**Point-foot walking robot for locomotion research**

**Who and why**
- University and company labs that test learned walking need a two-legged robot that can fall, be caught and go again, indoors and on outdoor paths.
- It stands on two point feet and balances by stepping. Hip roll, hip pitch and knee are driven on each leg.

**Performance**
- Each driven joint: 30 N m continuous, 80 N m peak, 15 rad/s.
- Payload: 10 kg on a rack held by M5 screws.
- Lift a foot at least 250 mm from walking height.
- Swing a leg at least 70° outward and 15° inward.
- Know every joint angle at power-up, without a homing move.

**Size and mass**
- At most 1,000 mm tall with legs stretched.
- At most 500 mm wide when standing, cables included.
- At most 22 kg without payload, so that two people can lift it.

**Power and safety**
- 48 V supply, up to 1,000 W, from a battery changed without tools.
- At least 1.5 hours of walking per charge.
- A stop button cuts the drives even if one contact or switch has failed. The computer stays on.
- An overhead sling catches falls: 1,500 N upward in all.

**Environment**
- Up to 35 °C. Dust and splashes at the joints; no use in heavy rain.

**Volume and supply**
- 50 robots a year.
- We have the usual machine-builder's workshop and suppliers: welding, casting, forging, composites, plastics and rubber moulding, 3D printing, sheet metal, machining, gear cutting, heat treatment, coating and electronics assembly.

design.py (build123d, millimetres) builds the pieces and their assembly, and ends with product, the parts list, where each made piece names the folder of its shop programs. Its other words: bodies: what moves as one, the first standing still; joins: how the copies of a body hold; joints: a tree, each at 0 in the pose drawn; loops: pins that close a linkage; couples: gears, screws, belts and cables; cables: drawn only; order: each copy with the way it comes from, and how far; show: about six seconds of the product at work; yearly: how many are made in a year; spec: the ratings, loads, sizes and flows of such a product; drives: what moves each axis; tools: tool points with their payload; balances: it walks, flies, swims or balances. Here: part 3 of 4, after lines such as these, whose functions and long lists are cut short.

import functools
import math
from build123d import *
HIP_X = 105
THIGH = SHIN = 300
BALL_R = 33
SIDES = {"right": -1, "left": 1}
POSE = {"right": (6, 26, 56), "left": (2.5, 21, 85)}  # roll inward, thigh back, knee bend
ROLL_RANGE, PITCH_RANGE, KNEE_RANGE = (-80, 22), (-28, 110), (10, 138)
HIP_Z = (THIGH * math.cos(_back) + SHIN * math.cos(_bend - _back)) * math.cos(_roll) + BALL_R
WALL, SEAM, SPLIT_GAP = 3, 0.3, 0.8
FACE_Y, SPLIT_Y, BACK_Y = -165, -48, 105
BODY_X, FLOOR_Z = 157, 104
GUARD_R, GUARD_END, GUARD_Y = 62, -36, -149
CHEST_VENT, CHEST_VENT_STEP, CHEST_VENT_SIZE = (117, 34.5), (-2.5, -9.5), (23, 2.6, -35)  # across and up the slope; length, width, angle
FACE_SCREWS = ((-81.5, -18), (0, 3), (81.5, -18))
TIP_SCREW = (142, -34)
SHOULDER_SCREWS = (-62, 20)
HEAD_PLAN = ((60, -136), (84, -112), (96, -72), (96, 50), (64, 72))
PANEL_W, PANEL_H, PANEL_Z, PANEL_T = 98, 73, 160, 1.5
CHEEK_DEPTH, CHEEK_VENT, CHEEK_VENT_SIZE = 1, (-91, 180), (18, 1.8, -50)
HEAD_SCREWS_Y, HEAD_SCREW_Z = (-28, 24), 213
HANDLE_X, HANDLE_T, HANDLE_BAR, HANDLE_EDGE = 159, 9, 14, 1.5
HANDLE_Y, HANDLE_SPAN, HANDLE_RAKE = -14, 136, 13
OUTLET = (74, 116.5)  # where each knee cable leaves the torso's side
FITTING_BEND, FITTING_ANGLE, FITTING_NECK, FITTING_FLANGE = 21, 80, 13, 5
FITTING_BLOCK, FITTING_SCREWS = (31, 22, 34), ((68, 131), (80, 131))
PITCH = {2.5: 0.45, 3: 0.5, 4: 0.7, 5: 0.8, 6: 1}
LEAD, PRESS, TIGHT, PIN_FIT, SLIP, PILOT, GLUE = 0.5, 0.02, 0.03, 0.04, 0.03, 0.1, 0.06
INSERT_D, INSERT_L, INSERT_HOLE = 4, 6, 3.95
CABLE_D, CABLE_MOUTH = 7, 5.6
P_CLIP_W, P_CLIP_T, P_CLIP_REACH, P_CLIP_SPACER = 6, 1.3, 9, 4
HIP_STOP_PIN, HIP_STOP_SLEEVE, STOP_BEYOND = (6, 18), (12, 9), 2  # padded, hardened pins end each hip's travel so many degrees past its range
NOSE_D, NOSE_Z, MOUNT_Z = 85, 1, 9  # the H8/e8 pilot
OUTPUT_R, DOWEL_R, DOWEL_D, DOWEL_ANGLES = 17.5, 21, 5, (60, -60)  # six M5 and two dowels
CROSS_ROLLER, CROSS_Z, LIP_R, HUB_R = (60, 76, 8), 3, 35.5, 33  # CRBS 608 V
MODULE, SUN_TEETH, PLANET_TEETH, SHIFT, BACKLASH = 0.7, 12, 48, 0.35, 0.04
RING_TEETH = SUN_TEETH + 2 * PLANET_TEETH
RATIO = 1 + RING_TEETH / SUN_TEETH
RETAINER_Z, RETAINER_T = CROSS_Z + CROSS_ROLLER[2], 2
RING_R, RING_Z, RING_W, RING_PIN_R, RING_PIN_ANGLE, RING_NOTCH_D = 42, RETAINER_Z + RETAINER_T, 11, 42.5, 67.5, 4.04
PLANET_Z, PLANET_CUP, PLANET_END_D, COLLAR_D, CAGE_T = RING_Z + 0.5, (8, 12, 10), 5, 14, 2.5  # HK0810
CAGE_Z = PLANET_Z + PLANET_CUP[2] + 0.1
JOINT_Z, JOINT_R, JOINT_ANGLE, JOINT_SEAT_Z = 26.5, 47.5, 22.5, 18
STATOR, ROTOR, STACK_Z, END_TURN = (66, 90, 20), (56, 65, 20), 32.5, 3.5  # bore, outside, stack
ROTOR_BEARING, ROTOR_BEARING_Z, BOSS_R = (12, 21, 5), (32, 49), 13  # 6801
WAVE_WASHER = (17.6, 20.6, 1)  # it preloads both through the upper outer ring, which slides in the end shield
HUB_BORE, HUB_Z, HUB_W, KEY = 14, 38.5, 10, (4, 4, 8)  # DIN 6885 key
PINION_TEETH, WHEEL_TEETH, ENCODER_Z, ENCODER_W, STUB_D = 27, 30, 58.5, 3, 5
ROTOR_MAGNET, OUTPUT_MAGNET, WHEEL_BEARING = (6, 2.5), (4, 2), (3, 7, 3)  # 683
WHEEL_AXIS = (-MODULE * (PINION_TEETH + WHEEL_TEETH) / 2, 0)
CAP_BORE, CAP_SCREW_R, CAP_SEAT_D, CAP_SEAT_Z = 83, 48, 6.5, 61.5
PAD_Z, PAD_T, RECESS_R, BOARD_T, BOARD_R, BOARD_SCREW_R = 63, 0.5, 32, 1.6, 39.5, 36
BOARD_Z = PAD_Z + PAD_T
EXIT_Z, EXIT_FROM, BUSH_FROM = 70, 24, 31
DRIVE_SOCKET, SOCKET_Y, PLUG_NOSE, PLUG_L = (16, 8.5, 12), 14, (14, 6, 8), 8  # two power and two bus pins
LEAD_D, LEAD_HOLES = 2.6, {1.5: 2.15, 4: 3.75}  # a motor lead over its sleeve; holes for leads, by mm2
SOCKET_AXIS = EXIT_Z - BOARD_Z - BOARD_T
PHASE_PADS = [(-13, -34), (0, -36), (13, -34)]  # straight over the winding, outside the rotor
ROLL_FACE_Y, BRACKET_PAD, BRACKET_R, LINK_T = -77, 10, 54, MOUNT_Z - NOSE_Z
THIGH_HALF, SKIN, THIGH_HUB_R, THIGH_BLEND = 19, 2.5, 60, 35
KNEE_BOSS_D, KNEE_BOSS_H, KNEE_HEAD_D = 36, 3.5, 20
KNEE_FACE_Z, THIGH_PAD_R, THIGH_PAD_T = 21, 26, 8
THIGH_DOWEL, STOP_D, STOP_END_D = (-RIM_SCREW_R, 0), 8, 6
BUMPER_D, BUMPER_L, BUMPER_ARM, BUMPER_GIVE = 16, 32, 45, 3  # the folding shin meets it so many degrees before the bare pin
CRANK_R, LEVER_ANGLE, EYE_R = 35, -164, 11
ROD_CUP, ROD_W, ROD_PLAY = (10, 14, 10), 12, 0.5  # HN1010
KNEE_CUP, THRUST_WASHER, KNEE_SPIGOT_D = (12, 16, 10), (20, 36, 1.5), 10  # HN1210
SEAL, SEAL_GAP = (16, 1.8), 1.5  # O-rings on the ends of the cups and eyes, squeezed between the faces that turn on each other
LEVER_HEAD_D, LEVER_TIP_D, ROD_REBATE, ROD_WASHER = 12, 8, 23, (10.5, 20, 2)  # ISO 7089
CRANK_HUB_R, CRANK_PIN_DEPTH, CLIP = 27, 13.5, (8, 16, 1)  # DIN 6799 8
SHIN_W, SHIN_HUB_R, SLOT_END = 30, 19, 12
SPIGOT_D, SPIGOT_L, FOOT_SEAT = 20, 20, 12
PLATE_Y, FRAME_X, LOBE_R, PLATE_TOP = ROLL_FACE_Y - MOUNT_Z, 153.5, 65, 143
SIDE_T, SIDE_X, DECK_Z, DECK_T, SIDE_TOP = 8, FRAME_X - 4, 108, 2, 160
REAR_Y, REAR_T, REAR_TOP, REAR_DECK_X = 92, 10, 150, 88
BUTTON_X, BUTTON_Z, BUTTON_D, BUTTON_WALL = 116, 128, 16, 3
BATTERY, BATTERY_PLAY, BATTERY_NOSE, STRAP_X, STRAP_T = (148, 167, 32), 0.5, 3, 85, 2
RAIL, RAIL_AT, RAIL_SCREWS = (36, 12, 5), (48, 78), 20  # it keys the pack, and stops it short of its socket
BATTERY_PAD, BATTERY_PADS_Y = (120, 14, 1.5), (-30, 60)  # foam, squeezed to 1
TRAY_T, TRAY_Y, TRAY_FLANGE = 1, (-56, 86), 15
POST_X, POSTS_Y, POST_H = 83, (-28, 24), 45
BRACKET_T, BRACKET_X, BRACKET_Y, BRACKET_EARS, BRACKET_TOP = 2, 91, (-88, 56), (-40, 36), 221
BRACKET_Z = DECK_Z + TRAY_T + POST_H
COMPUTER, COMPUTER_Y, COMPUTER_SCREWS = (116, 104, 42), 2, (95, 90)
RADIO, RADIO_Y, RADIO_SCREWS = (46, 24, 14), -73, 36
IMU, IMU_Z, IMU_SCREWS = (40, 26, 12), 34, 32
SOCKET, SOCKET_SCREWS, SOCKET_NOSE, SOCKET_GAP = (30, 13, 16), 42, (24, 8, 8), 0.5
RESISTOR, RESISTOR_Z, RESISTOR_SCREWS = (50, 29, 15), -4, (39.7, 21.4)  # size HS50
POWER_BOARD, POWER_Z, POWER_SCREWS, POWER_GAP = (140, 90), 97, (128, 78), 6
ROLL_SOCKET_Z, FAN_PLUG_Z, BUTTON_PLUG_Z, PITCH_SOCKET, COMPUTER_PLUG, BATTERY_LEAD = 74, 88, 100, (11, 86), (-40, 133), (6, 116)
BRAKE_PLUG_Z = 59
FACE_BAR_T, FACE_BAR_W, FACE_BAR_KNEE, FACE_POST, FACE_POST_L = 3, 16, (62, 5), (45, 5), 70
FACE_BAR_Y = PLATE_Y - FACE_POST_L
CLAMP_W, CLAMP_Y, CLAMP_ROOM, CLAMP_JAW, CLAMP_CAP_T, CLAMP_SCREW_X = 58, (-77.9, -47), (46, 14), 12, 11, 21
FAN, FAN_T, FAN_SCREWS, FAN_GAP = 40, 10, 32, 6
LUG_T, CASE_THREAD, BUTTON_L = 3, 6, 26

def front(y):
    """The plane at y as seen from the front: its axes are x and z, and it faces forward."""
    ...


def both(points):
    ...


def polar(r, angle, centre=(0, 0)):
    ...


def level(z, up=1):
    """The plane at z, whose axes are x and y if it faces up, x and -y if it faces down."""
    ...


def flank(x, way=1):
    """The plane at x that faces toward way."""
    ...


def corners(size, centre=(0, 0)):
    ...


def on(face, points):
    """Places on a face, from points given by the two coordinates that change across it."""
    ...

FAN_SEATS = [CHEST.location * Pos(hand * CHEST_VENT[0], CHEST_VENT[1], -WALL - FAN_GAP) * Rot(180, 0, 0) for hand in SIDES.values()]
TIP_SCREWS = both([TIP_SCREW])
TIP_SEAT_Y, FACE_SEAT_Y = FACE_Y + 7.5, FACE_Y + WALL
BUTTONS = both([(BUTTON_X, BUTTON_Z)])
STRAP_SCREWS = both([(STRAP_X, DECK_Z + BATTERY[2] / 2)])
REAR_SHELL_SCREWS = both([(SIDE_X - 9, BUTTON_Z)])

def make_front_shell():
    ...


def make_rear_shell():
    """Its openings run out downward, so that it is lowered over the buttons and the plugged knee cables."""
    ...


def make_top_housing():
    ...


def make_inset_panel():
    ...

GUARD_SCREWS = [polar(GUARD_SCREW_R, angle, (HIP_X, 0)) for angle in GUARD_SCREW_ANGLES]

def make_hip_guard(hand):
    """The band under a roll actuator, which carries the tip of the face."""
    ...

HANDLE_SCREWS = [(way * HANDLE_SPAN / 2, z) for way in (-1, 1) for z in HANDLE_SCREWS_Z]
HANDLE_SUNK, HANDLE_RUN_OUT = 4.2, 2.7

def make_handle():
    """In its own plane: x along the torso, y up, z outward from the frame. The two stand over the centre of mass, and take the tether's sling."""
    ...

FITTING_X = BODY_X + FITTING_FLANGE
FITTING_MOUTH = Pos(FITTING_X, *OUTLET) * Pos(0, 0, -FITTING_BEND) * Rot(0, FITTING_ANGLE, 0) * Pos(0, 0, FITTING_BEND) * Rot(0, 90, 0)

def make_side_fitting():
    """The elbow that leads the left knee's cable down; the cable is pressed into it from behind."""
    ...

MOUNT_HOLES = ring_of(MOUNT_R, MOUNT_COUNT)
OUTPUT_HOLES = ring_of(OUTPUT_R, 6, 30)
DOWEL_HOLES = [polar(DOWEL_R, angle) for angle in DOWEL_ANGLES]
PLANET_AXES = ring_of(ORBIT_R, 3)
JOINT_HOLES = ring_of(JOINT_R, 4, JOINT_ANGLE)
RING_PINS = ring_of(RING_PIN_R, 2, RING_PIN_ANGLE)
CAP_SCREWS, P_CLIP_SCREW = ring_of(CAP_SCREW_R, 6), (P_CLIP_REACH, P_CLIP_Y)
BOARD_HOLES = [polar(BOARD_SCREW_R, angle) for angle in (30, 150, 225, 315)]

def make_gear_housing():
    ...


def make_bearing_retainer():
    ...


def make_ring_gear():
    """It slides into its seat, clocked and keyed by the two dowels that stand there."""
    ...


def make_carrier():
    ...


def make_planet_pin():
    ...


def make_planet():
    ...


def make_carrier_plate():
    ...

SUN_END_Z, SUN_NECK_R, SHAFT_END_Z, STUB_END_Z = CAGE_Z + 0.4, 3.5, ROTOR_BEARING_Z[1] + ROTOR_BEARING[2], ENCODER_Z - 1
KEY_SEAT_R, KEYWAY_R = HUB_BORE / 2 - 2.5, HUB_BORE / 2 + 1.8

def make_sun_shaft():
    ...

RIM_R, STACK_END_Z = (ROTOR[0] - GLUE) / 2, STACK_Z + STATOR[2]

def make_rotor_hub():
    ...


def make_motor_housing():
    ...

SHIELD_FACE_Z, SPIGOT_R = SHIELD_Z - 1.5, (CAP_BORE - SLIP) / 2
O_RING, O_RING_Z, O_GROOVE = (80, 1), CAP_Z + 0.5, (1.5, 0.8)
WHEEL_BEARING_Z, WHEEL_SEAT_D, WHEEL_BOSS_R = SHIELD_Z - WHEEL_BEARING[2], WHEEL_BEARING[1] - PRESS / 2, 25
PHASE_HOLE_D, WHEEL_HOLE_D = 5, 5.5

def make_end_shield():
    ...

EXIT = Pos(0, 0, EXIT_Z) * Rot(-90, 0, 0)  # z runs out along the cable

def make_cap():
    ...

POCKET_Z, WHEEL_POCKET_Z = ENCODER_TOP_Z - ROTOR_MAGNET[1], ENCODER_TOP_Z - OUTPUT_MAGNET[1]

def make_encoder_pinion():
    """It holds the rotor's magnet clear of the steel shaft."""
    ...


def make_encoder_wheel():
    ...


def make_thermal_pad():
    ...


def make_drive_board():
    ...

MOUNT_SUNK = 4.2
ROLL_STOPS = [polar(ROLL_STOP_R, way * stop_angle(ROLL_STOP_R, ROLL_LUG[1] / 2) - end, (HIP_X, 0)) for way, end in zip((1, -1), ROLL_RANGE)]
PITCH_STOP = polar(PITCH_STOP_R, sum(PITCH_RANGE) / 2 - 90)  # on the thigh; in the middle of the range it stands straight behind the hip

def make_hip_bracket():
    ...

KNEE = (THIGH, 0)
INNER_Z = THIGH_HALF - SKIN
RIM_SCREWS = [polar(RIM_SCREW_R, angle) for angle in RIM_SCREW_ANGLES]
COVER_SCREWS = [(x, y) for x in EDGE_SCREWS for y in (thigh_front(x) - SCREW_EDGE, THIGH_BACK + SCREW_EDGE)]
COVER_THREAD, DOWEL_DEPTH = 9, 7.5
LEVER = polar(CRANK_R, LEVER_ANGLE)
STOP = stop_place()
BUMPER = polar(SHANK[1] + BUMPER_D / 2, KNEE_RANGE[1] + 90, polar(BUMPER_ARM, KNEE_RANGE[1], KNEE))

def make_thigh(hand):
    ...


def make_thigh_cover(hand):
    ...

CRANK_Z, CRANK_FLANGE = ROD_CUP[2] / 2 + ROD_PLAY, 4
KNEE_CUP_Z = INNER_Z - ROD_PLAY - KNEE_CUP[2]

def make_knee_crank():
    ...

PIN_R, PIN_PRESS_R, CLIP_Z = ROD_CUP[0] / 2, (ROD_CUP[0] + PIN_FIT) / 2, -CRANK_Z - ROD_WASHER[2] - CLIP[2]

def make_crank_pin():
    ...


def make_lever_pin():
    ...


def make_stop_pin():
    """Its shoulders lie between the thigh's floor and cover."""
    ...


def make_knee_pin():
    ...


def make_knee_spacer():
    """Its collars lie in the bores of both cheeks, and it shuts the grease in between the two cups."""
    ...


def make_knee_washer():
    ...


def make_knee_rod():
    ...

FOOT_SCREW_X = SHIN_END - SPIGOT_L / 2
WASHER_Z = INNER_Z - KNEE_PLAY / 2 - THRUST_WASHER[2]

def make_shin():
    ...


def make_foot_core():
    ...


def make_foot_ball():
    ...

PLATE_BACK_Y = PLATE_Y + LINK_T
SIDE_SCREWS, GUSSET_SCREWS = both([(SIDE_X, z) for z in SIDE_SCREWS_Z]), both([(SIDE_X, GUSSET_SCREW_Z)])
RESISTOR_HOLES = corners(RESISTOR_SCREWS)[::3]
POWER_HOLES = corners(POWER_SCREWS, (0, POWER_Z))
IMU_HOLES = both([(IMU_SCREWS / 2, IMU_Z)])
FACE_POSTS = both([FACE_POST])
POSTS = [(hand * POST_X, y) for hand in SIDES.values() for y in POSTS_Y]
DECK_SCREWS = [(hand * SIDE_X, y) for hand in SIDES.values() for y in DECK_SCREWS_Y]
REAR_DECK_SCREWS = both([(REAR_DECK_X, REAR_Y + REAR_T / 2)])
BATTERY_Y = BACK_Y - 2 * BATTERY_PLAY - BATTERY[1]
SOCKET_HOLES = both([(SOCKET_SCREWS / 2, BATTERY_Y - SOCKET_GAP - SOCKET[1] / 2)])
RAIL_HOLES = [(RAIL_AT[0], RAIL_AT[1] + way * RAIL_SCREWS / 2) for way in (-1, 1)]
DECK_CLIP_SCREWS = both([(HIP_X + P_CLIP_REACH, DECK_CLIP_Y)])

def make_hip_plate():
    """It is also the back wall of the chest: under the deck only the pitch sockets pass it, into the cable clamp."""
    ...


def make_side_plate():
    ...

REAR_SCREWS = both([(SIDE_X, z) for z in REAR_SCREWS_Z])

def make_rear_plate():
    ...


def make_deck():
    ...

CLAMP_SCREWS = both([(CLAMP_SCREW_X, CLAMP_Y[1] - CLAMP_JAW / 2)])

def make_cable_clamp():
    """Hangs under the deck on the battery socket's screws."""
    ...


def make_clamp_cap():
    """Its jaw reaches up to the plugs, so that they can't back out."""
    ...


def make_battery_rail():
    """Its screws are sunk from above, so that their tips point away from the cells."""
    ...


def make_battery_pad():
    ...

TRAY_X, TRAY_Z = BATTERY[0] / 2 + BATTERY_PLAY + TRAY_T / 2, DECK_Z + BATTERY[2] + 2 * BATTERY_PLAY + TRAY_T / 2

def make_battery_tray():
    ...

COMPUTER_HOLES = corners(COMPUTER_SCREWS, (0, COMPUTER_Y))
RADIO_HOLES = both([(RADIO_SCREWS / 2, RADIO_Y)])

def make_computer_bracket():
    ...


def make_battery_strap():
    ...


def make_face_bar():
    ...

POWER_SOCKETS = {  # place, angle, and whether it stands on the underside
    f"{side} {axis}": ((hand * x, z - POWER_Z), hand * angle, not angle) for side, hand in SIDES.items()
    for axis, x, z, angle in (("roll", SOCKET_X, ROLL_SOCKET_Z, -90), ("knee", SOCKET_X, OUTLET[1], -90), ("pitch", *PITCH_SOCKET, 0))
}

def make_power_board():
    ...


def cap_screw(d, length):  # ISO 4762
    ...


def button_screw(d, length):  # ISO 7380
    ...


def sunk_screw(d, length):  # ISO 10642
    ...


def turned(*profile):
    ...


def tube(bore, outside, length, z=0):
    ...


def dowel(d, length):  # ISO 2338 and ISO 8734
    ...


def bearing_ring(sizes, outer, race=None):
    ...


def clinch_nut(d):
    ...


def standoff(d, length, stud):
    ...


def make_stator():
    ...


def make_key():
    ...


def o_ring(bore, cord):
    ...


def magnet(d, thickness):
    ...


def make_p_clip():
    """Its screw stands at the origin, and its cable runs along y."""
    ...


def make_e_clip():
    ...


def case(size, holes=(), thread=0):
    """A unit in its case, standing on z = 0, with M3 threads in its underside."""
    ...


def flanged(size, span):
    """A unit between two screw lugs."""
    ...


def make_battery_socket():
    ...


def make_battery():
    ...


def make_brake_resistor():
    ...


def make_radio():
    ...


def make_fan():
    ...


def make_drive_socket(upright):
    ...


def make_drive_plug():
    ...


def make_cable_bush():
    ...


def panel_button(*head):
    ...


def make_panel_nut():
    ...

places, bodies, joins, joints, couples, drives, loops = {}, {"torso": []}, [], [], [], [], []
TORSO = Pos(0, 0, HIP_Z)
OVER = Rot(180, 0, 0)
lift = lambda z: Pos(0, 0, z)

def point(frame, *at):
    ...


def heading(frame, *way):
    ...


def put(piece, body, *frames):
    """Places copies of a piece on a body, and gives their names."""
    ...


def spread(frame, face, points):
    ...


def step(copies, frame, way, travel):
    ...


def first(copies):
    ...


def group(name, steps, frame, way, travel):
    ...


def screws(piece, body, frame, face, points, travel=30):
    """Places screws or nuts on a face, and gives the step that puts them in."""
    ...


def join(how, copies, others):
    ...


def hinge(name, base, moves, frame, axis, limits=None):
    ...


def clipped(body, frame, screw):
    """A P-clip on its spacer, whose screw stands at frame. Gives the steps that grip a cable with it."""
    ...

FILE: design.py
def hip_stops(body, into, frame, face, points):
    """Dowels that are pressed into a face, and the sleeves on them."""
    pins = put("Dowel 6x18", body, *spread(frame, face.offset(-LINK_T), points))
    sleeves = put("Stop sleeve", body, *spread(frame, face.offset(LEAD), points))
    join("press", pins, into)
    join("press", sleeves, pins)
    return [step(pins, frame * face.location, 1, 12), step(sleeves, frame * face.location, 1, 12)]


def lying(x, y, angle):
    """Where an angled socket lies on a board; unturned, its mouth looks toward y."""
    return Pos(x, y, BOARD_T + SOCKET_AXIS) * Rot(0, 0, angle) * front(-DRIVE_SOCKET[2] / 2).reverse().location * Rot(0, 0, 180)


def wired(name, body, frame, board, sockets):
    """A board with its sockets, by (piece, frame). Gives the steps that put the board in, and those that plug its cables in."""
    bare, soldering, plugging = put(board, body, frame), [], []
    for piece, at in sockets:
        socket, plug = put(piece, body, at), put("Drive plug", body, at)
        join("solder", socket, bare)
        join("press", plug, socket)  # its sprung contacts; a clip or the clamp takes the cable's pull
        soldering.append(step(socket, frame, 1 if piece == "Angled socket" else -1, 5))
        from_below = {"put": plug, "path": [[0, DRIVE_SOCKET[2], 0], [0, 0, -POWER_BOARD[1] / 2]]}  # between the hip plate and the cable clamp
        plugging.append(step(plug, at, 1, PLUG_NOSE[2] + 1) if piece == "Angled socket" else from_below)
    return group(name, [first(bare), *soldering], frame, 1, 30), plugging


def actuator(joint, frame, turn, base, link, axis, output=None):
    """One actuator with its body on base and its carrier, turned by turn, on link. Gives its steps and the frame of its output."""
    out, spin, rotor_body = frame * Rot(0, 0, turn), frame * Rot(0, 0, RATIO * turn + 180 / SUN_TEETH), f"{joint} rotor"
    gear_housing = put("Gear housing", base, frame)
    cross = put("Output bearing outer ring", base, frame * lift(CROSS_Z)) + put("Output bearing inner ring", link, frame * lift(CROSS_Z))
    ring = put("Ring gear", base, frame * lift(RING_Z))
    ring_pins = put("Dowel 4x10", base, *spread(frame, level(RING_Z), RING_PINS))
    carrier, cage = put("Carrier", link, out), put("Carrier plate", link, out * lift(CAGE_Z))
    dowels = put("Dowel 5x10", link, *spread(out, level(-5), DOWEL_HOLES))
    pins = put("Planet pin", link, *spread(out, level(0), PLANET_AXES))
    sun, hub, rotor = put("Sun shaft", rotor_body, spin), put("Rotor hub", rotor_body, spin), put("Motor rotor", rotor_body, spin * lift(STACK_Z))
    key = put("Key", rotor_body, spin * Pos(KEY_SEAT_R, 0, HUB_Z + HUB_W / 2) * Rot(0, 90, 0))
    motor_housing, stator, shield = put("Motor housing", base, frame), put("Motor stator", base, frame * lift(STACK_Z)), put("End shield", base, frame)
    outers = put("Rotor bearing outer ring", base, *[frame * lift(z) for z in ROTOR_BEARING_Z])
    inners = put("Rotor bearing inner ring", rotor_body, *[frame * lift(z) for z in ROTOR_BEARING_Z])
    spring = put("Wave washer", base, frame * lift(SHAFT_END_Z))
    wheel_body, wheel_at = f"{joint} encoder", frame * Pos(*WHEEL_AXIS)
    pinion, wheel = put("Encoder pinion", rotor_body, frame), put("Encoder wheel", wheel_body, wheel_at)
    magnets = put("Rotor magnet", rotor_body, frame * lift(POCKET_Z)), put("Output magnet", wheel_body, wheel_at * lift(WHEEL_POCKET_Z))
    wheel_rings = [copy for ring, body in (("outer", base), ("inner", wheel_body))
        for copy in put(f"Wheel bearing {ring} ring", body, wheel_at * lift(WHEEL_BEARING_Z))]
    cap, bush = put("Cap", base, frame), put("Cable bush", base, frame * EXIT * lift(BUSH_FROM))
    sleeves = put("Lead bush", base, *spread(frame, level(SHIELD_FACE_Z), PHASE_PADS))
    gearing = [first(carrier), step(dowels, frame, -1, 12), step(pins, frame, 1, 20)]
    for k, centre in enumerate(PLANET_AXES):
        name, at = f"{joint} planet {k + 1}", out * Pos(*centre, PLANET_Z) * Rot(0, 0, -turn * RING_TEETH / PLANET_TEETH)
        planet, cup = put("Planet", name, at), put("Planet needle cup", name, at)
        join("press", cup, planet)
        hinge(name, link, name, at, axis)
        couples.append({"follows": name, "drive": output or joint, "ratio": -RING_TEETH / PLANET_TEETH, "between": planet + ring, "planet": True})
        gearing += group(name, [first(planet), step(cup, frame, 1, 12)], frame, 1, 20)
    hinge(rotor_body, base, rotor_body, frame * lift(HUB_Z), axis)
    couples.append({"follows": rotor_body, "drive": output or joint, "ratio": RATIO, "between": sun + planet, "planet": True})
    hinge(wheel_body, base, wheel_body, wheel_at * lift(WHEEL_BEARING_Z + WHEEL_BEARING[2] / 2), axis)
    couples.append({"follows": wheel_body, "drive": rotor_body, "ratio": -PINION_TEETH / WHEEL_TEETH, "between": wheel + pinion})
    drives.append({"joint": joint, "by": stator + rotor, "rated": 30, "peak": 80, "speed": 860, "brake": False})
    # The inner rings on carrier and sun shaft have transition fits and lie between shoulders
    join("press", cross + outers[:1] + inners, gear_housing + carrier + motor_housing + sun + sun)
    join("press", dowels + pins, carrier)
    join("press", pins, cage)
    join("press", hub + key + pinion + bush, sun + sun + sun + cap)
    join("press", sleeves + wheel_rings[:1], shield)
    join("press", wheel_rings[1:] + magnets[1], wheel)
    join("glue", stator + rotor + magnets[0], motor_housing + hub + pinion)
    rotor_steps = [first(sun), step(key, spin, (1, 0, 0), 8), *group(f"{joint} magnet ring", [first(hub), step(rotor, frame, 1, 25)], frame, 1, 35),
        step([outers[1], inners[1]], frame, 1, 15), step(spring, frame, 1, 10)]
    shield_steps = [first(shield), step(wheel_rings, frame, 1, 10), step(sleeves, frame, 1, 10)]
    motor_steps = [first(motor_housing), step([outers[0], inners[0]], frame, 1, 30), step(stator, frame, 1, 35),
        *group(f"{joint} rotor set", rotor_steps, frame, 1, 50), *group(f"{joint} end shield", shield_steps, frame, 1, 15),
        *group(f"{joint} pinion", [first(pinion), step(magnets[0], frame, 1, 6)], frame, 1, 12),
        *group(f"{joint} wheel", [first(wheel), step(magnets[1], frame, 1, 6)], frame, 1, 12)]
    board_steps, plugging = wired(f"{joint} board", base, frame * lift(BOARD_Z), "Drive board",
        [("Angled socket", frame * lift(BOARD_Z) * lying(0, SOCKET_Y, 0))])
    steps = [
        first(gear_housing), step(cross, frame, 1, 25), step(put("Bearing retainer", base, frame * lift(RETAINER_Z)), frame, 1, 20),
        step(ring_pins, frame, 1, 20), step(ring, frame, 1, 20),
        *group(f"{joint} carrier", [*gearing, step(cage, frame, 1, 10)], frame, 1, 35), *group(f"{joint} motor", motor_steps, frame, 1, 20),
        screws("Screw M3x16", base, frame, level(JOINT_SEAT_Z, -1), JOINT_HOLES, 35),
        step(put("O-ring", base, frame * lift(O_RING_Z + O_GROOVE[0] / 2)), frame, 1, 6), step(put("Thermal pad", base, frame * lift(PAD_Z)), frame, 1, 10),
        *board_steps,
        screws("Screw M2.5x8", base, frame, level(BOARD_Z + BOARD_T), BOARD_HOLES, 12), *plugging, step(cap, frame, 1, 15),
        screws("Screw M3x10", base, frame, level(CAP_SEAT_Z), CAP_SCREWS), step(bush, frame * EXIT, 1, 25),
        *clipped(base, frame * Pos(*P_CLIP_SCREW, CAP_SEAT_Z), "Screw M3x16"),
    ]
    actuators[joint] = frame, base
    return [*group(f"{joint} actuator", steps, frame, 1, 25), screws("Screw M4x12", base, frame, level(NOSE_Z + MOUNT_SUNK, -1), MOUNT_HOLES, 22)], out


def leg(side):
    """Hip, thigh and shin of one side with their three actuators. Gives the steps that mount the roll actuator, and those that build the leg on it."""
    hand, (roll, back, bend) = SIDES[side], POSE[side]
    hip_body, thigh_body, crank_body, rod_body, shin_body = (f"{side} {link}" for link in ("hip", "thigh", "crank", "rod", "shin"))
    hip = TORSO * Pos(hand * HIP_X, 0, 0) * Rot(0, hand * roll, 0)
    plane = hip * Rot(back, 0, 0) * Plane((0, 0, 0), x_dir=(0, 0, -1), z_dir=(-1, 0, 0)).location  # x down the thigh, y to its front
    outboard = OVER if hand > 0 else Pos()
    thigh, shin = plane * outboard, plane * Pos(*KNEE) * Rot(0, 0, bend)
    knee, crank = thigh * Pos(*KNEE), plane * Rot(0, 0, bend + LEVER_ANGLE) * outboard
    rod, foot = plane * Pos(*polar(CRANK_R, bend + LEVER_ANGLE)), shin * Pos(SHIN, 0) * Rot(0, -90, 0)
    across, fold, fore = heading(hip, 1, 0, 0), heading(plane, 0, 0, 1), [0, -hand, 0]
    hinge(f"{side} roll", "torso", hip_body, hip, fore, [roll - ROLL_RANGE[1], roll - ROLL_RANGE[0]])
    hinge(f"{side} pitch", hip_body, thigh_body, hip, across, [v - back for v in PITCH_RANGE])
    hinge(f"{side} knee", thigh_body, shin_body, knee, fold, [v - bend for v in KNEE_RANGE])
    hinge(f"{side} crank", thigh_body, crank_body, thigh, fold)
    hinge(f"{side} rod", crank_body, rod_body, rod, fold)
    loops.append({"between": [rod_body, shin_body], "at": point(shin, *LEVER), "axis": fold})

    clock = CABLE_CLOCK[side]
    roll_frame = TORSO * Pos(hand * HIP_X, 0, 0) * front(ROLL_FACE_Y).location * Rot(0, 0, clock[0])
    roll_steps, roll_out = actuator(f"{side} roll", roll_frame, 90 * (1 - hand) - hand * roll - clock[0], "torso", hip_body, fore)
    bracket = hip * Rot(0, 90 * (1 - hand), 0)
    pitch_frame = hip * Plane((-hand * THIGH_HALF, 0, 0), x_dir=(0, 0, -1), z_dir=(-hand, 0, 0)).location * Rot(0, 0, clock[1])
    pitch_steps, pitch_out = actuator(f"{side} pitch", pitch_frame, -hand * back - clock[1], hip_body, thigh_body, across)
    knee_frame = thigh * lift(KNEE_FACE_Z) * Rot(0, 0, clock[2])
    knee_steps, knee_out = actuator(f"{side} knee", knee_frame, -hand * (bend + LEVER_ANGLE) - clock[2], thigh_body, crank_body, fold, f"{side} crank")
    pitch_steps[1] = {"put": pitch_steps[1]["put"], "path": [[14 * v for v in heading(pitch_frame, 0, 0, 1)],
        [0, 130, 0]]}  # in from behind, then into its pilot

    channel, cover = put(f"{side.title()} thigh", thigh_body, thigh), put(f"{side.title()} thigh cover", thigh_body, thigh)
    mirrored = lambda points: [(x, -hand * y) for x, y in points]
    stops = put("Stop pin", thigh_body, *spread(thigh, level(0), mirrored([STOP, BUMPER])))
    bumper = put("Knee bumper", thigh_body, *spread(thigh, level(-BUMPER_L / 2), mirrored([BUMPER])))
    pin = put("Dowel 4x10", thigh_body, thigh * Pos(*THIGH_DOWEL, INNER_Z - DOWEL_DEPTH))
    arm, crank_pin = put("Knee crank", crank_body, crank), put("Crank pin", crank_body, crank * Pos(CRANK_R, 0))
    bar, cups = put("Knee rod", rod_body, rod), put("Rod needle cup", rod_body, *spread(rod, level(-ROD_CUP[2] / 2), [(0, 0), KNEE]))
    lower, lever_pin = put("Shin", shin_body, shin), put("Lever pin", shin_body, shin * Pos(*LEVER))
    faces = (OVER, Pos())
    knee_cups = put("Knee needle cup", shin_body, *[shin * face * lift(KNEE_CUP_Z) for face in faces])
    knee_seals = put("Knee seal", shin_body, *[shin * face * lift((SHIN_W + SEAL_GAP) / 2) for face in faces])
    washers = put("Thrust washer", shin_body, *[shin * face * lift(WASHER_Z) for face in faces])
    rod_seals = [put("Knee seal", rod_body, *spread(rod * face, level(CRANK_Z - SEAL_GAP / 2), [(0, 0), KNEE])) for face in faces]
    core, ball = put("Foot core", shin_body, foot), put("Foot ball", shin_body, foot)
    join("press", pin, channel)
    join("press", crank_pin + cups, arm + bar + bar)
    join("press", lever_pin + knee_cups, lower)
    join("press", bumper, stops[1:])
    join("overmould", ball, core)
    rod_steps = [first(bar), step(cups, rod, 1, 12), *[step(seals, rod * face, 1, 6) for seals, face in zip(rod_seals, faces)]]
    shin_steps = [
        first(lower), step(knee_cups[:1], shin, -1, 12), step(put("Knee spacer", shin_body, shin), shin, 1, 26), step(knee_cups[1:], shin, 1, 12),
        *group(f"{side} foot", [first(core), step(ball, foot, -1, 45)], foot, -1, 25),
        *[screws("Button screw M4x10", shin_body, shin, level(way * FOOT_SEAT, way), [(FOOT_SCREW_X, 0)], 16) for way in (1, -1)],
        *group(f"{side} rod", rod_steps, plane, (0, -1, 0), 40), step(lever_pin, shin, 1, 32),
        *[step([copy], shin * face, 1, 6) for rings in (knee_seals, washers) for copy, face in zip(rings, faces)],
    ]
    clip = put("E-clip", crank_body, crank * Pos(CRANK_R, 0, CLIP_Z) * Rot(0, 0, 180))
    join("snap", clip, crank_pin)
    cover_steps = [
        first(cover), *knee_steps, *group(f"{side} crank", [first(arm), step(crank_pin, crank, -1, 15)], thigh, -1, 25),
        screws("Screw M5x20", crank_body, knee_out, level(-THIGH_PAD_T, -1), OUTPUT_HOLES, 32), *group(f"{side} lower leg", shin_steps, thigh, -1, 32),
        step(put("Rod washer", crank_body, crank * Pos(CRANK_R, 0, CLIP_Z + CLIP[2])), crank, -1, 8), step(clip, crank, (1, 0, 0), 14),
    ]
    thigh_steps = [first(channel), step(stops + pin, thigh, 1, 42), step(bumper, thigh, 1, 40),
        *hip_stops(thigh_body, channel, thigh, level(-THIGH_HALF, -1), mirrored([PITCH_STOP]))]
    steps = [
        step(put("Hip bracket", hip_body, bracket), roll_frame, -1, 20), screws("Screw M5x20", hip_body, roll_out, level(-BRACKET_PAD, -1), OUTPUT_HOLES, 24),
        *pitch_steps,
        *group(f"{side} thigh", thigh_steps, thigh, 1, 15),
        screws("Screw M5x20", thigh_body, pitch_out, level(-THIGH_PAD_T, -1), OUTPUT_HOLES, 50),
        *group(f"{side} knee drive", cover_steps, thigh, 1, 40), screws("Screw M3x10", thigh_body, thigh, level(THIGH_HALF), mirrored(RIM_SCREWS), 70),
        screws("Sunk screw M3x10", thigh_body, thigh, level(THIGH_HALF), mirrored(COVER_SCREWS), 14),
        step(put("Knee pin", thigh_body, knee), knee, 1, 45), step(put("Knee washer", thigh_body, knee * lift(-THIGH_HALF) * OVER), knee, -1, 8),
        screws("Sunk screw M5x16", thigh_body, knee, level(-THIGH_HALF - KNEE_BOSS_H, -1), [(0, 0)], 20),
    ]
    return roll_steps, steps


def fixed(piece, frame=Pos()):
    return put(piece, "torso", TORSO * frame)


def fasten(piece, face, points, travel=25):
    return screws(piece, "torso", TORSO, face, points, travel)


def pressed(piece, into, face, points):  # clinch nuts are squeezed in and inserts melted in
    done = fasten(piece, face, points, 10)
    join("press", done["put"], into)
    return done


actuators = {}
CABLE_CLOCK = {"right": (0, 0, -90), "left": (0, 180, -90)}  # how each actuator is turned on its eight screws
FORE, AFT, ABOVE = (0, -1, 0), (0, 1, 0), (0, 0, 1)
rear = lambda y: front(y).reverse()
hip_plate = fixed("Hip plate")
order = [first(hip_plate), *hip_stops("torso", hip_plate, TORSO, rear(PLATE_BACK_Y), both(ROLL_STOPS))]
legs = [leg(side) for side in SIDES]
order += [s for roll_steps, _ in legs for s in roll_steps]
for side, hand in SIDES.items():
    guard, half = fixed(f"{side.title()} hip guard"), lambda points: [(hand * x, z) for x, z in points]
    inserts = [first(guard), pressed("Insert M3", guard, rear(PLATE_Y), half(GUARD_SCREWS)), pressed("Insert M3", guard, front(GUARD_Y), half([TIP_SCREW]))]
    order += [*group(f"{side} hip guard", inserts, TORSO, FORE, 70), fasten("Screw M3x14", rear(PLATE_BACK_Y), half(GUARD_SCREWS))]

deck, clamp, rear_plate, bracket = fixed("Deck"), fixed("Cable clamp"), fixed("Rear plate"), fixed("Computer bracket")
side_plates = [fixed("Side plate", Pos(hand * SIDE_X, 0))[0] for hand in SIDES.values()]
tray, strap = fixed("Battery tray"), fixed("Battery strap", Pos(0, 0, STRAP_SCREWS[0][1]) * rear(BACK_Y).location)
tray_pads = put("Battery pad", "torso", *spread(TORSO, level(TRAY_Z - TRAY_T / 2, -1), [(0, y) for y in BATTERY_PADS_Y]))
strap_pad = fixed("Battery pad", Pos(0, 0, STRAP_SCREWS[0][1]) * front(BACK_Y).location)
join("glue", tray_pads + strap_pad, tray + tray + strap)
clamp_steps = [first(clamp), pressed("Insert M3", clamp, level(DECK_Z - DECK_T), SOCKET_HOLES),
    pressed("Insert M3", clamp, level(PITCH_SOCKET[1], -1), CLAMP_SCREWS)]
deck_steps = [
    first(deck), pressed("Clinch nut M4", deck, level(DECK_Z - DECK_T, -1), POSTS),
    pressed("Clinch nut M3", deck, level(DECK_Z - DECK_T, -1), DECK_CLIP_SCREWS + RAIL_HOLES),
    *group("cable clamp", clamp_steps, TORSO, -1, 10), step(side_plates, TORSO, ABOVE, 45), fasten("Button screw M4x10", level(DECK_Z - DECK_T, -1), DECK_SCREWS),
    step(fixed("Battery socket", Pos(0, SOCKET_HOLES[0][1], DECK_Z)), TORSO, ABOVE, 20), fasten("Screw M3x10", level(DECK_Z + LUG_T), SOCKET_HOLES),
    step(fixed("Battery rail", Pos(*RAIL_AT, DECK_Z)), TORSO, ABOVE, 10), fasten("Sunk screw M3x10", level(DECK_Z + RAIL[2]), RAIL_HOLES),
    *group("battery tray", [first(tray), step(tray_pads, TORSO, -1, 40)], TORSO, ABOVE, 60), fasten("Post M4x45", level(DECK_Z + TRAY_T), POSTS, 60),
]
panel_steps = [
    first(rear_plate), fasten("Stop button", rear(REAR_Y + REAR_T), BUTTONS[:1], 30), fasten("Power button", rear(REAR_Y + REAR_T), BUTTONS[1:], 30),
    fasten("Panel nut", front(REAR_Y + REAR_T - BUTTON_WALL), BUTTONS, 30),
]
computer_steps = [
    first(bracket), *[pressed("Clinch nut M3", bracket, flank(hand * (BRACKET_X - BRACKET_T), -hand),
        [(y, HEAD_SCREW_Z) for y in HEAD_SCREWS_Y]) for hand in SIDES.values()],
    step(fixed("Computer", Pos(0, COMPUTER_Y, BRACKET_Z + BRACKET_T)) + fixed("Radio", Pos(0, RADIO_Y, BRACKET_Z + BRACKET_T)), TORSO, ABOVE, 70),
    fasten("Button screw M3x6", level(BRACKET_Z, -1), COMPUTER_HOLES + RADIO_HOLES),
]
deck_steps += [*group("rear panel", panel_steps, TORSO, AFT, 30), fasten("Screw M4x12", rear(REAR_Y + REAR_T - MOUNT_SUNK), REAR_SCREWS),
    fasten("Button screw M4x10", level(DECK_Z - DECK_T, -1), REAR_DECK_SCREWS)]
POWER_Y, BRAKE = PLATE_Y - POWER_GAP, Pos(0, 0, RESISTOR_Z) * front(PLATE_Y).location
POWER = TORSO * Pos(0, 0, POWER_Z) * front(POWER_Y).location
power_sockets = {name: POWER * (Pos(*centre) * OVER if upright else lying(*centre, angle)) for name, (centre, angle, upright) in POWER_SOCKETS.items()}
board_steps, plugging = wired("power board", "torso", POWER, "Power board",
    [("Upright socket" if "pitch" in name else "Angled socket", at) for name, at in power_sockets.items()])
order += [s for _, steps in legs for s in steps]
order += [
    *group("upper frame", deck_steps, TORSO, AFT, 20), fasten("Screw M4x20", front(PLATE_Y), SIDE_SCREWS), fasten("Screw M4x16", front(PLATE_Y), GUSSET_SCREWS),
    step(fixed("Brake resistor", BRAKE), TORSO, FORE, 30), screws("Button screw M3x8", "torso", TORSO * BRAKE, level(2), RESISTOR_HOLES),
    *group("computer", computer_steps, TORSO, ABOVE, 30), fasten("Button screw M4x8", level(BRACKET_Z + BRACKET_T), POSTS, 75),
    step(fixed("Inertial sensor", Pos(0, 0, IMU_Z) * front(PLATE_Y).location), TORSO, FORE, 80), fasten("Screw M3x10", front(PLATE_Y - LUG_T), IMU_HOLES),
    fasten("Post M3x6", front(PLATE_Y), POWER_HOLES), *board_steps, fasten("Button screw M3x6", front(POWER_Y - BOARD_T), POWER_HOLES), *plugging,
    step(fixed("Clamp cap"), TORSO, -1, 12), fasten("Screw M3x16", level(PITCH_SOCKET[1] - CLAMP_CAP_T, -1), CLAMP_SCREWS, 18),
    *[s for x, y in DECK_CLIP_SCREWS for s in clipped("torso", TORSO * Pos(x, y, DECK_Z) * Rot(0, 0, 180 * (x < 0)), "Screw M3x10")],
    fasten("Post M4x70", front(PLATE_Y), FACE_POSTS, 80), step(fixed("Face bar", front(FACE_BAR_Y).location), TORSO, FORE, 10),
    fasten("Button screw M4x8", front(FACE_BAR_Y - FACE_BAR_T), FACE_POSTS),
]
shell_steps = [first(fixed("Front shell"))]
for at in FAN_SEATS:
    shell_steps += [step(fixed("Fan", at), at, 1, 15), screws("Fan screw", "torso", TORSO * at, level(FAN_T), corners((FAN_SCREWS, FAN_SCREWS)), 18)]
top, panel = fixed("Top housing"), fixed("Inset panel", Pos(0, 0, PANEL_Z) * front(HEAD_PLAN[0][1] + PANEL_T + 1).location)
rear_shell, bushes = fixed("Rear shell"), {hand: fixed("Cable bush", *on(flank(hand * BODY_X, -hand), [OUTLET])) for hand in SIDES.values()}
join("glue", panel, top)
join("press", [copy for bush in bushes.values() for copy in bush], side_plates)
order += [
    *group("front shell", shell_steps, TORSO, FORE, 130), fasten("Button screw M3x6", front(FACE_SEAT_Y), FACE_SCREWS),
    fasten("Bright screw M3x14", front(TIP_SEAT_Y), TIP_SCREWS),
    *[step(bush, TORSO, (hand, 0, 0), 18) for hand, bush in bushes.items()],
    step(rear_shell, TORSO, ABOVE, 125), fasten("Screw M3x10", level(SIDE_TOP + WALL), both([(SIDE_X, y) for y in SHOULDER_SCREWS])),
    fasten("Button screw M3x10", rear(BACK_Y), REAR_SHELL_SCREWS),
    step(fixed("Side fitting"), TORSO, (1, 0, 0), 10), fasten("Button screw M3x16", flank(FITTING_X), FITTING_SCREWS),
    *group("top housing", [first(top), step(panel, TORSO, FORE, 10)], TORSO, ABOVE, 135),
    *[fasten("Button screw M3x8", flank(hand * (HEAD_PLAN[2][0] - CHEEK_DEPTH), hand), [(y, HEAD_SCREW_Z) for y in HEAD_SCREWS_Y]) for hand in SIDES.values()],
]

for hand in SIDES.values():
    at = Pos(0, HANDLE_Y, 0) * flank(hand * FRAME_X, hand).location
    order += [step(fixed("Handle", at), at, 1, 15), screws("Screw M4x16", "torso", TORSO * at, level(HANDLE_X - FRAME_X + HANDLE_T - HANDLE_SUNK),
        HANDLE_SCREWS)]
order += [
    step(fixed("Battery", Pos(0, BATTERY_Y + BATTERY[1] / 2, DECK_Z)), TORSO, AFT, 175),
    *group("battery strap", [first(strap), step(strap_pad, TORSO, FORE, 5)], TORSO, AFT, 10),
    fasten("Thumb screw", rear(BACK_Y + STRAP_T), STRAP_SCREWS),
]


# ---- Cables
# Battery rail: 48 V (39 to 54.6), 21 A, from the pack through its socket and two 4 mm2 leads to the power board's 30 A fuse.
# Drive rail: 48 V, 21 A in all, through two banks of transistors in series; the first starts softly. Each of the stop button's two
#   contacts opens the gates of one bank, so a shorted transistor can't keep the drives on; the power button opens the first bank too.
#   The computer reads the point between the banks. The drives wake with their gates off, and stay off until the operator resets them.
# Braking: the pack takes what it can. Over 57.6 V a chopper on the power board switches the 2.2 ohm brake resistor in (1.5 kW, two 1.5 mm2
#   leads); a clamp diode takes spikes only. When its rail drops, each drive lives on what its motor gives back and shorts the phases
#   through the lower transistors, so that the robot sinks on to its knee bumpers.
# 12 V rail: 5 A from the converter on the power board, switched by the power button alone, for the computer (35 W) and two fans (1 W each).
# 5 V rail: 0.2 A from the computer's USB ports, for the inertial sensor and the radio.
# Each motor: three 1.5 mm2 leads (13 A rated, 36 A peak) to the half bridges of the drive board in its cap. Both encoders are on that board,
#   which makes its own 12 V and 3.3 V. No joint has a brake.
# Each drive board: a 15 A fuse on the power board and one cable of 7 mm, plugged and gripped at both ends, with 2 x 1.5 mm2 in FEP (2.2 across)
#   and a screened CAN pair (2.6). It carries 11 A at the rated torque and speed, and is held to 25 A; the 36 A flow only in the phases.
#   Each leg has one bus to the computer.

BEND_R, LOOP_R, LOOP_X, LOOP_Y, KNEE_TURN_R = 23, 45, 222, 150, 77


def cable(d, *corners, finish="black rubber"):
    """A cable along corners (body, point, and between the ends a bend radius), given by the ends of its straights."""
    spots = [Vector(corner[1]) for corner in corners]
    ways = [(b - a).normalized() for a, b in zip(spots, spots[1:])]
    through = [(corners[0][0], spots[0], ways[0])]
    for (body, _, radius), at, before, after in zip(corners[1:-1], spots[1:], ways, ways[1:]):
        setback = radius * math.tan(math.radians(before.get_angle(after)) / 2)
        through += [(body, at - before * setback, before), (body, at + after * setback, after)]
    through.append((corners[-1][0], spots[-1], ways[-1]))
    apart = [through[0], *[b for a, b in zip(through, through[1:]) if (b[1] - a[1]).length > 1]]
    return {"d": d, "finish": finish, "through": [[body, [round(v, 2) for v in at], [round(v, 4) for v in way]] for body, at, way in apart]}


def in_torso(x, y, z, *radius):
    return "torso", point(TORSO, x, y, z), *radius


def at_exit(joint, r=SOCKET_Y + DRIVE_SOCKET[2] / 2 + PLUG_L, *radius):
    """A point on the line that runs from a drive board's plug out through the cap."""
    frame, body = actuators[joint]
    return body, point(frame * EXIT, 0, 0, r), *radius


def at_plug(name):
    return "torso", point(power_sockets[name], 0, 0, DRIVE_SOCKET[2] + PLUG_L)


cables = []
for frame, body in actuators.values():
    for x, y in PHASE_PADS:
        cables.append(cable(LEAD_D, (body, point(frame, x, y, STACK_END_Z + END_TURN)), (body, point(frame, x, y, BOARD_Z)), finish="red plastic"))

PLUG_Y, FACE_OF_BOARD_Y, CASE_Y, CASE_Z = POWER_Y - BOARD_T - SOCKET_AXIS, POWER_Y - BOARD_T, COMPUTER_Y - COMPUTER[1] / 2, BRACKET_Z + BRACKET_T
knee_loops = {
    "right": [in_torso(-BODY_X - 2 - BEND_R, *OUTLET, BEND_R), in_torso(-BODY_X - BEND_R, LOOP_Y, OUTLET[1], 1.5 * BEND_R),
        in_torso(-BODY_X, LOOP_Y, 50, LOOP_R), ("right thigh", point(TORSO, -LOOP_X, LOOP_Y, -60), LOOP_R), at_exit("right knee", KNEE_TURN_R, BEND_R)],
    "left": [  # it arches over the drum but enters the cap from below, where no roll can pinch it under the deck
        in_torso(FITTING_X + FITTING_BEND * math.tan(math.radians(FITTING_ANGLE / 2)), *OUTLET, FITTING_BEND),
        ("torso", point(TORSO * FITTING_MOUTH, 0, 0, FITTING_BLOCK[2] + 2 * BEND_R), BEND_R),
        in_torso(BODY_X, LOOP_Y + BEND_R, 105, BEND_R), ("left thigh", point(TORSO, HIP_X + 70, LOOP_Y, -50), LOOP_R), at_exit("left knee", KNEE_TURN_R, BEND_R),
    ],
}
for (side, hand), fan, button in zip(SIDES.items(), FAN_SEATS, BUTTONS[::-1]):
    edge_x, small_y, (_, fan_y, fan_z) = hand * POWER_BOARD[0] / 2, FACE_OF_BOARD_Y - 2.5, point(fan, 0, 0, FAN_T / 2)
    cables += [
        cable(CABLE_D, at_plug(f"{side} roll"), in_torso(hand * HIP_X, PLUG_Y, ROLL_SOCKET_Z, BEND_R), at_exit(f"{side} roll", ROLL_SOCKET_Z, BEND_R),
            at_exit(f"{side} roll")),
        cable(CABLE_D, at_plug(f"{side} pitch"), in_torso(hand * PITCH_SOCKET[0], LOOP_Y, PITCH_SOCKET[1], 1.5 * BEND_R),
            at_exit(f"{side} pitch", LOOP_Y, 1.5 * BEND_R), at_exit(f"{side} pitch")),
        cable(CABLE_D, at_plug(f"{side} knee"), in_torso(hand * HIP_X, PLUG_Y, OUTLET[1], BEND_R), in_torso(hand * HIP_X, *OUTLET, 1.5 * BEND_R),
            *knee_loops[side], at_exit(f"{side} knee")),
        cable(4.5, in_torso(hand * BATTERY_LEAD[0], BATTERY_Y - SOCKET_GAP - SOCKET[1], BATTERY_LEAD[1]), in_torso(hand * BATTERY_LEAD[0], POWER_Y, BATTERY_LEAD[1]),
            finish="red plastic" if hand > 0 else "black plastic"),
        cable(2.6, in_torso(hand * 2.5, FACE_OF_BOARD_Y - 11, BRAKE_PLUG_Z), in_torso(hand * 2.5, -114, BRAKE_PLUG_Z, 8), in_torso(hand * 31, -114, 40, 8),
            in_torso(hand * 31, -114, RESISTOR_Z, 8), in_torso(hand * 31, PLATE_Y - RESISTOR[2] / 2 - 1, RESISTOR_Z), finish="red plastic"),
        cable(2.5, in_torso(edge_x, small_y, FAN_PLUG_Z), in_torso(hand * 82, small_y, FAN_PLUG_Z, 9), in_torso(hand * 85, fan_y, fan_z, 9),
            in_torso(hand * (CHEST_VENT[0] - FAN / 2), fan_y, fan_z)),
        cable(3, in_torso(edge_x, small_y, BUTTON_PLUG_Z), in_torso(hand * 100, small_y, BUTTON_PLUG_Z, 12), in_torso(hand * 122, small_y, 115, 12),
            in_torso(hand * 122, 0, BUTTON_Z, 12), in_torso(hand * BUTTON_X, 50, BUTTON_Z, 12),
            in_torso(hand * BUTTON_X, REAR_Y + REAR_T - BUTTON_L, BUTTON_Z)),
    ]
cables += [
    cable(5, in_torso(COMPUTER_PLUG[0], FACE_OF_BOARD_Y - 10, COMPUTER_PLUG[1]), in_torso(COMPUTER_PLUG[0], -123, COMPUTER_PLUG[1], 17),
        in_torso(COMPUTER_PLUG[0], -123, CASE_Z + 25, 17), in_torso(COMPUTER_PLUG[0], CASE_Y, CASE_Z + 25)),
    cable(3.5, in_torso(0, PLATE_Y - IMU[2], IMU_Z), in_torso(0, -118, IMU_Z, 15), in_torso(35, -118, CASE_Z + 25, 15), in_torso(35, CASE_Y, CASE_Z + 25)),
    cable(3.5, in_torso(-10, RADIO_Y + RADIO[1] / 2, CASE_Z + RADIO[2] / 2), in_torso(-10, CASE_Y, CASE_Z + RADIO[2] / 2)),
]


def copies(piece, shape):
    return [at * shape for at in places[piece]]


if __name__ == "__main__":
    assembly = Compound(children=[
        *copies("Hip plate", make_hip_plate()),  # Hip plate
        *copies("Side plate", make_side_plate()),  # Side plate
        *copies("Rear plate", make_rear_plate()),  # Rear plate
        *copies("Deck", make_deck()),  # Deck
        *copies("Battery tray", make_battery_tray()),  # Battery tray
        *copies("Computer bracket", make_computer_bracket()),  # Computer bracket
        *copies("Battery strap", make_battery_strap()),  # Battery strap
        *copies("Face bar", make_face_bar()),  # Face bar
        *copies("Front shell", make_front_shell()),  # Front shell
        *copies("Rear shell", make_rear_shell()),  # Rear shell
        *copies("Top housing", make_top_housing()),  # Top housing
        *copies("Inset panel", make_inset_panel()),  # Inset panel
        *copies("Right hip guard", make_hip_guard(-1)),  # Right hip guard
        *copies("Left hip guard", make_hip_guard(1)),  # Left hip guard
        *copies("Side fitting", make_side_fitting()),  # Side fitting
        *copies("Handle", make_handle()),  # Handle
        *copies("Power board", make_power_board()),  # Power board
        *copies("Gear housing", make_gear_housing()),  # Gear housing
        *copies("Bearing retainer", make_bearing_retainer()),  # Bearing retainer
        *copies("Ring gear", make_ring_gear()),  # Ring gear
        *copies("Carrier", make_carrier()),  # Carrier
        *copies("Planet pin", make_planet_pin()),  # Planet pin
        *copies("Planet", make_planet()),  # Planet
        *copies("Carrier plate", make_carrier_plate()),  # Carrier plate
        *copies("Sun shaft", make_sun_shaft()),  # Sun shaft
        *copies("Rotor hub", make_rotor_hub()),  # Rotor hub
        *copies("Motor housing", make_motor_housing()),  # Motor housing
        *copies("End shield", make_end_shield()),  # End shield
        *copies("Cap", make_cap()),  # Cap
        *copies("Encoder pinion", make_encoder_pinion()),  # Encoder pinion
        *copies("Thermal pad", make_thermal_pad()),  # Thermal pad
        *copies("Drive board", make_drive_board()),  # Drive board
        *copies("Hip bracket", make_hip_bracket()),  # Hip bracket
        *copies("Right thigh", make_thigh(-1)),  # Right thigh
        *copies("Left thigh", make_thigh(1)),  # Left thigh
        *copies("Right thigh cover", make_thigh_cover(-1)),  # Right thigh cover
        *copies("Left thigh cover", make_thigh_cover(1)),  # Left thigh cover
        *copies("Knee crank", make_knee_crank()),  # Knee crank
        *copies("Crank pin", make_crank_pin()),  # Crank pin
        *copies("Knee rod", make_knee_rod()),  # Knee rod
        *copies("Lever pin", make_lever_pin()),  # Lever pin
        *copies("Shin", make_shin()),  # Shin
        *copies("Knee pin", make_knee_pin()),  # Knee pin
        *copies("Knee spacer", make_knee_spacer()),  # Knee spacer
        *copies("Knee washer", make_knee_washer()),  # Knee washer
        *copies("Foot core", make_foot_core()),  # Foot core
        *copies("Foot ball", make_foot_ball()),  # Foot ball
        *copies("Stop pin", make_stop_pin()),  # Stop pin
        *copies("Cable clamp", make_cable_clamp()),  # Cable clamp
        *copies("Clamp cap", make_clamp_cap()),  # Clamp cap
        *copies("Encoder wheel", make_encoder_wheel()),  # Encoder wheel
        *copies("Battery rail", make_battery_rail()),  # Battery rail
        *copies("Battery pad", make_battery_pad()),  # Battery pad
        *copies("Screw M2.5x8", cap_screw(2.5, 8)),  # Screw M2.5x8
        *copies("Screw M3x10", cap_screw(3, 10)),  # Screw M3x10
        *copies("Screw M3x14", cap_screw(3, 14)),  # Screw M3x14
        *copies("Screw M3x16", cap_screw(3, 16)),  # Screw M3x16
        *copies("Screw M4x12", cap_screw(4, 12)),  # Screw M4x12
        *copies("Screw M4x16", cap_screw(4, 16)),  # Screw M4x16
        *copies("Screw M4x20", cap_screw(4, 20)),  # Screw M4x20
        *copies("Screw M5x20", cap_screw(5, 20)),  # Screw M5x20
        *copies("Bright screw M3x14", cap_screw(3, 14)),  # Bright screw M3x14
        *copies("Button screw M3x6", button_screw(3, 6)),  # Button screw M3x6
        *copies("Button screw M3x8", button_screw(3, 8)),  # Button screw M3x8
        *copies("Button screw M3x10", button_screw(3, 10)),  # Button screw M3x10
        *copies("Button screw M3x16", button_screw(3, 16)),  # Button screw M3x16
        *copies("Button screw M4x8", button_screw(4, 8)),  # Button screw M4x8
        *copies("Button screw M4x10", button_screw(4, 10)),  # Button screw M4x10
        *copies("Sunk screw M3x10", sunk_screw(3, 10)),  # Sunk screw M3x10
        *copies("Sunk screw M5x16", sunk_screw(5, 16)),  # Sunk screw M5x16
        *copies("Fan screw", turned((0, -16), (1.45, -16, 1), (1.45, 0), (2.75, 0), (2.75, 2.4, 0.9), (0, 2.4))),  # Fan screw
        *copies("Thumb screw", turned((0, -14), (2, -14, 0.4), (2, 0), (8, 0, 0.4), (8, 3.5, 0.4), (0, 3.5))),  # Thumb screw
        *copies("Dowel 4x10", dowel(4, 10)),  # Dowel 4x10
        *copies("Dowel 5x10", dowel(DOWEL_D, 10)),  # Dowel 5x10
        *copies("Dowel 6x18", dowel(*HIP_STOP_PIN)),  # Dowel 6x18
        *copies("Stop sleeve", tube(HIP_STOP_PIN[0] - SEAM, *HIP_STOP_SLEEVE)),  # Stop sleeve
        *copies("Knee bumper", tube(STOP_D - SEAM, BUMPER_D, BUMPER_L)),  # Knee bumper
        *copies("Rod washer", tube(*ROD_WASHER)),  # Rod washer
        *copies("E-clip", make_e_clip()),  # E-clip
        *copies("Key", make_key()),  # Key
        *copies("Insert M3", tube(3, INSERT_D, INSERT_L, -INSERT_L)),  # Insert M3
        *copies("Clinch nut M3", clinch_nut(3)),  # Clinch nut M3
        *copies("Clinch nut M4", clinch_nut(4)),  # Clinch nut M4
        *copies("Post M3x6", standoff(3, POWER_GAP, 6)),  # Post M3x6
        *copies("Post M4x45", standoff(4, POST_H, 6)),  # Post M4x45
        *copies("Post M4x70", standoff(4, FACE_POST_L, 8)),  # Post M4x70
        *copies("P-clip", make_p_clip()),  # P-clip
        *copies("Clip spacer", tube(3.2, 6, P_CLIP_SPACER)),  # Clip spacer
        *copies("Output bearing outer ring", bearing_ring(CROSS_ROLLER, True, 68)),  # Output bearing outer ring
        *copies("Output bearing inner ring", bearing_ring(CROSS_ROLLER, False, 68)),  # Output bearing inner ring
        *copies("Rotor bearing outer ring", bearing_ring(ROTOR_BEARING, True)),  # Rotor bearing outer ring
        *copies("Rotor bearing inner ring", bearing_ring(ROTOR_BEARING, False)),  # Rotor bearing inner ring
        *copies("Knee needle cup", tube(KNEE_CUP[0] + SLIP, *KNEE_CUP[1:])),  # Knee needle cup
        *copies("Thrust washer", tube(*THRUST_WASHER)),  # Thrust washer
        *copies("Knee seal", o_ring(*SEAL)),  # Knee seal
        *copies("Wheel bearing outer ring", bearing_ring(WHEEL_BEARING, True)),  # Wheel bearing outer ring
        *copies("Wheel bearing inner ring", bearing_ring(WHEEL_BEARING, False)),  # Wheel bearing inner ring
        *copies("Wave washer", tube(*WAVE_WASHER)),  # Wave washer
        *copies("Planet needle cup", tube(PLANET_CUP[0] + SLIP, *PLANET_CUP[1:])),  # Planet needle cup
        *copies("Rod needle cup", tube(ROD_CUP[0] + SLIP, *ROD_CUP[1:])),  # Rod needle cup
        *copies("Motor stator", make_stator()),  # Motor stator
        *copies("Motor rotor", tube(*ROTOR)),  # Motor rotor
        *copies("Rotor magnet", magnet(*ROTOR_MAGNET)),  # Rotor magnet
        *copies("Output magnet", magnet(*OUTPUT_MAGNET)),  # Output magnet
        *copies("O-ring", o_ring(2 * (SPIGOT_R - O_GROOVE[1]), O_RING[1])),  # O-ring
        *copies("Cable bush", make_cable_bush()),  # Cable bush
        *copies("Lead bush", tube(LEAD_D, PHASE_HOLE_D, PAD_Z - SHIELD_FACE_Z)),  # Lead bush
        *copies("Battery", make_battery()),  # Battery
        *copies("Angled socket", make_drive_socket(False)),  # Angled socket
        *copies("Upright socket", make_drive_socket(True)),  # Upright socket
        *copies("Drive plug", make_drive_plug()),  # Drive plug
        *copies("Battery socket", make_battery_socket()),  # Battery socket
        *copies("Brake resistor", make_brake_resistor()),  # Brake resistor
        *copies("Computer", case(COMPUTER, corners(COMPUTER_SCREWS), CASE_THREAD)),  # Computer
        *copies("Radio", make_radio()),  # Radio
        *copies("Inertial sensor", flanged(IMU, IMU_SCREWS)),  # Inertial sensor
        *copies("Fan", make_fan()),  # Fan
        *copies("Stop button", panel_button((10, 8), (6, 8), (6, 12), (13, 12), (13, 20, 3))),  # Stop button
        *copies("Power button", panel_button((10, 4, 1))),  # Power button
        *copies("Panel nut", make_panel_nut()),  # Panel nut
    ])


def made(folder, material, finish):
    return {"folder": folder, "material": material, "finish": finish}


def male(d, start, end, pitch=None):
    return {"male": True, "d": d, "pitch": pitch or PITCH[d], "from": [0, 0, start], "to": [0, 0, end]}


def female(d, start, end, at=(0, 0), pitch=None):
    return {"male": False, "d": d, "pitch": pitch or PITCH[d], "from": [*at, start], "to": [*at, end]}


def reach(side, ahead, raised, out=0):
    """The three joint values that put a ball so far ahead of its hip and over the floor, with the leg rolled out."""
    roll, back, bend = POSE[side]
    drop = (HIP_Z - BALL_R - raised) / math.cos(math.radians(out))
    half = math.degrees(math.acos(math.hypot(ahead, drop) / (THIGH + SHIN)))
    return {f"{side} roll": roll + out, f"{side} pitch": round(half - math.degrees(math.atan2(ahead, drop)) - back, 1),
        f"{side} knee": round(2 * half - bend, 1)}


STRIDE = [(130, 2), (0, 2), (-130, 2), (0, 130)]
walk = [{"move": reach("right", *STRIDE[k % 4]) | reach("left", *STRIDE[(k + 2) % 4]), "seconds": 0.35} for k in range(2, 10)]
side_steps = [{"move": reach(swing, 0, 200, 40) | reach(stance, 0, 2, -6), "seconds": 0.8} for swing, stance in (("left", "right"), ("right", "left"))]
high_step = [{"move": reach("right", 0, 2, -6) | reach("left", 60, 295), "seconds": 0.8},
    {"move": {f"{side} {axis}": 0 for side in SIDES for axis in ("roll", "pitch", "knee")}, "seconds": 0.7}]

SATIN, ANODISED, BLACKENED = "#2a2b2d paint", "#1f2022 anodised aluminium", "blackened steel"
MOTOR = "frameless brushless motor 90 x 20, 48 V, 3.3 N m rated, 9 N m peak at 36 A, 1450 rpm"
CROSSED_ROLLER = "crossed roller bearing CRBS 608 V UU, full complement, sealed, 60 x 76 x 8"

product = {
    "name": "Point-foot biped robot",
    "yearly": 50,
    "pieces": {
        "Hip plate": made("hip_plate", "aluminium 7075-T6", ANODISED),
        "Side plate": made("side_plate", "aluminium 6061-T6", ANODISED),
        "Rear plate": made("rear_plate", "aluminium 6061-T6", ANODISED),
        "Deck": made("deck", "aluminium 5052-H32", ANODISED),
        "Battery tray": made("battery_tray", "aluminium 5052-H32", "aluminium"),
        "Computer bracket": made("computer_bracket", "aluminium 5052-H32", "aluminium"),
        "Battery strap": made("battery_strap", "aluminium 5052-H32", ANODISED),
        "Face bar": made("face_bar", "aluminium 7075-T6", "aluminium"),
        "Front shell": made("front_shell", "ASA", SATIN),
        "Rear shell": made("rear_shell", "ASA", SATIN),
        "Top housing": made("top_housing", "ASA", SATIN),
        "Inset panel": made("inset_panel", "acrylic", "#1a1b1d plastic"),
        "Right hip guard": made("right_hip_guard", "ASA", SATIN),
        "Left hip guard": made("left_hip_guard", "ASA", SATIN),
        "Side fitting": made("side_fitting", "ASA", SATIN),
        "Handle": made("handle", "aluminium 6061-T6", ANODISED),
        "Power board": made("power_board", "FR4", "green plastic"),
        "Gear housing": made("gear_housing", "aluminium 6061-T6", ANODISED),
        "Bearing retainer": made("bearing_retainer", "aluminium 7075-T6", "aluminium"),
        "Ring gear": made("ring_gear", "alloy steel 42CrMo4", "steel"),
        "Carrier": made("carrier", "aluminium 7075-T6", "aluminium"),
        "Planet pin": made("planet_pin", "case-hardening steel 16MnCr5", "steel"),
        "Planet": made("planet", "case-hardening steel 16MnCr5", "steel"),
        "Carrier plate": made("carrier_plate", "phosphor bronze", "bronze"),
        "Sun shaft": made("sun_shaft", "case-hardening steel 16MnCr5", "steel"),
        "Rotor hub": made("rotor_hub", "aluminium 7075-T6", "aluminium"),
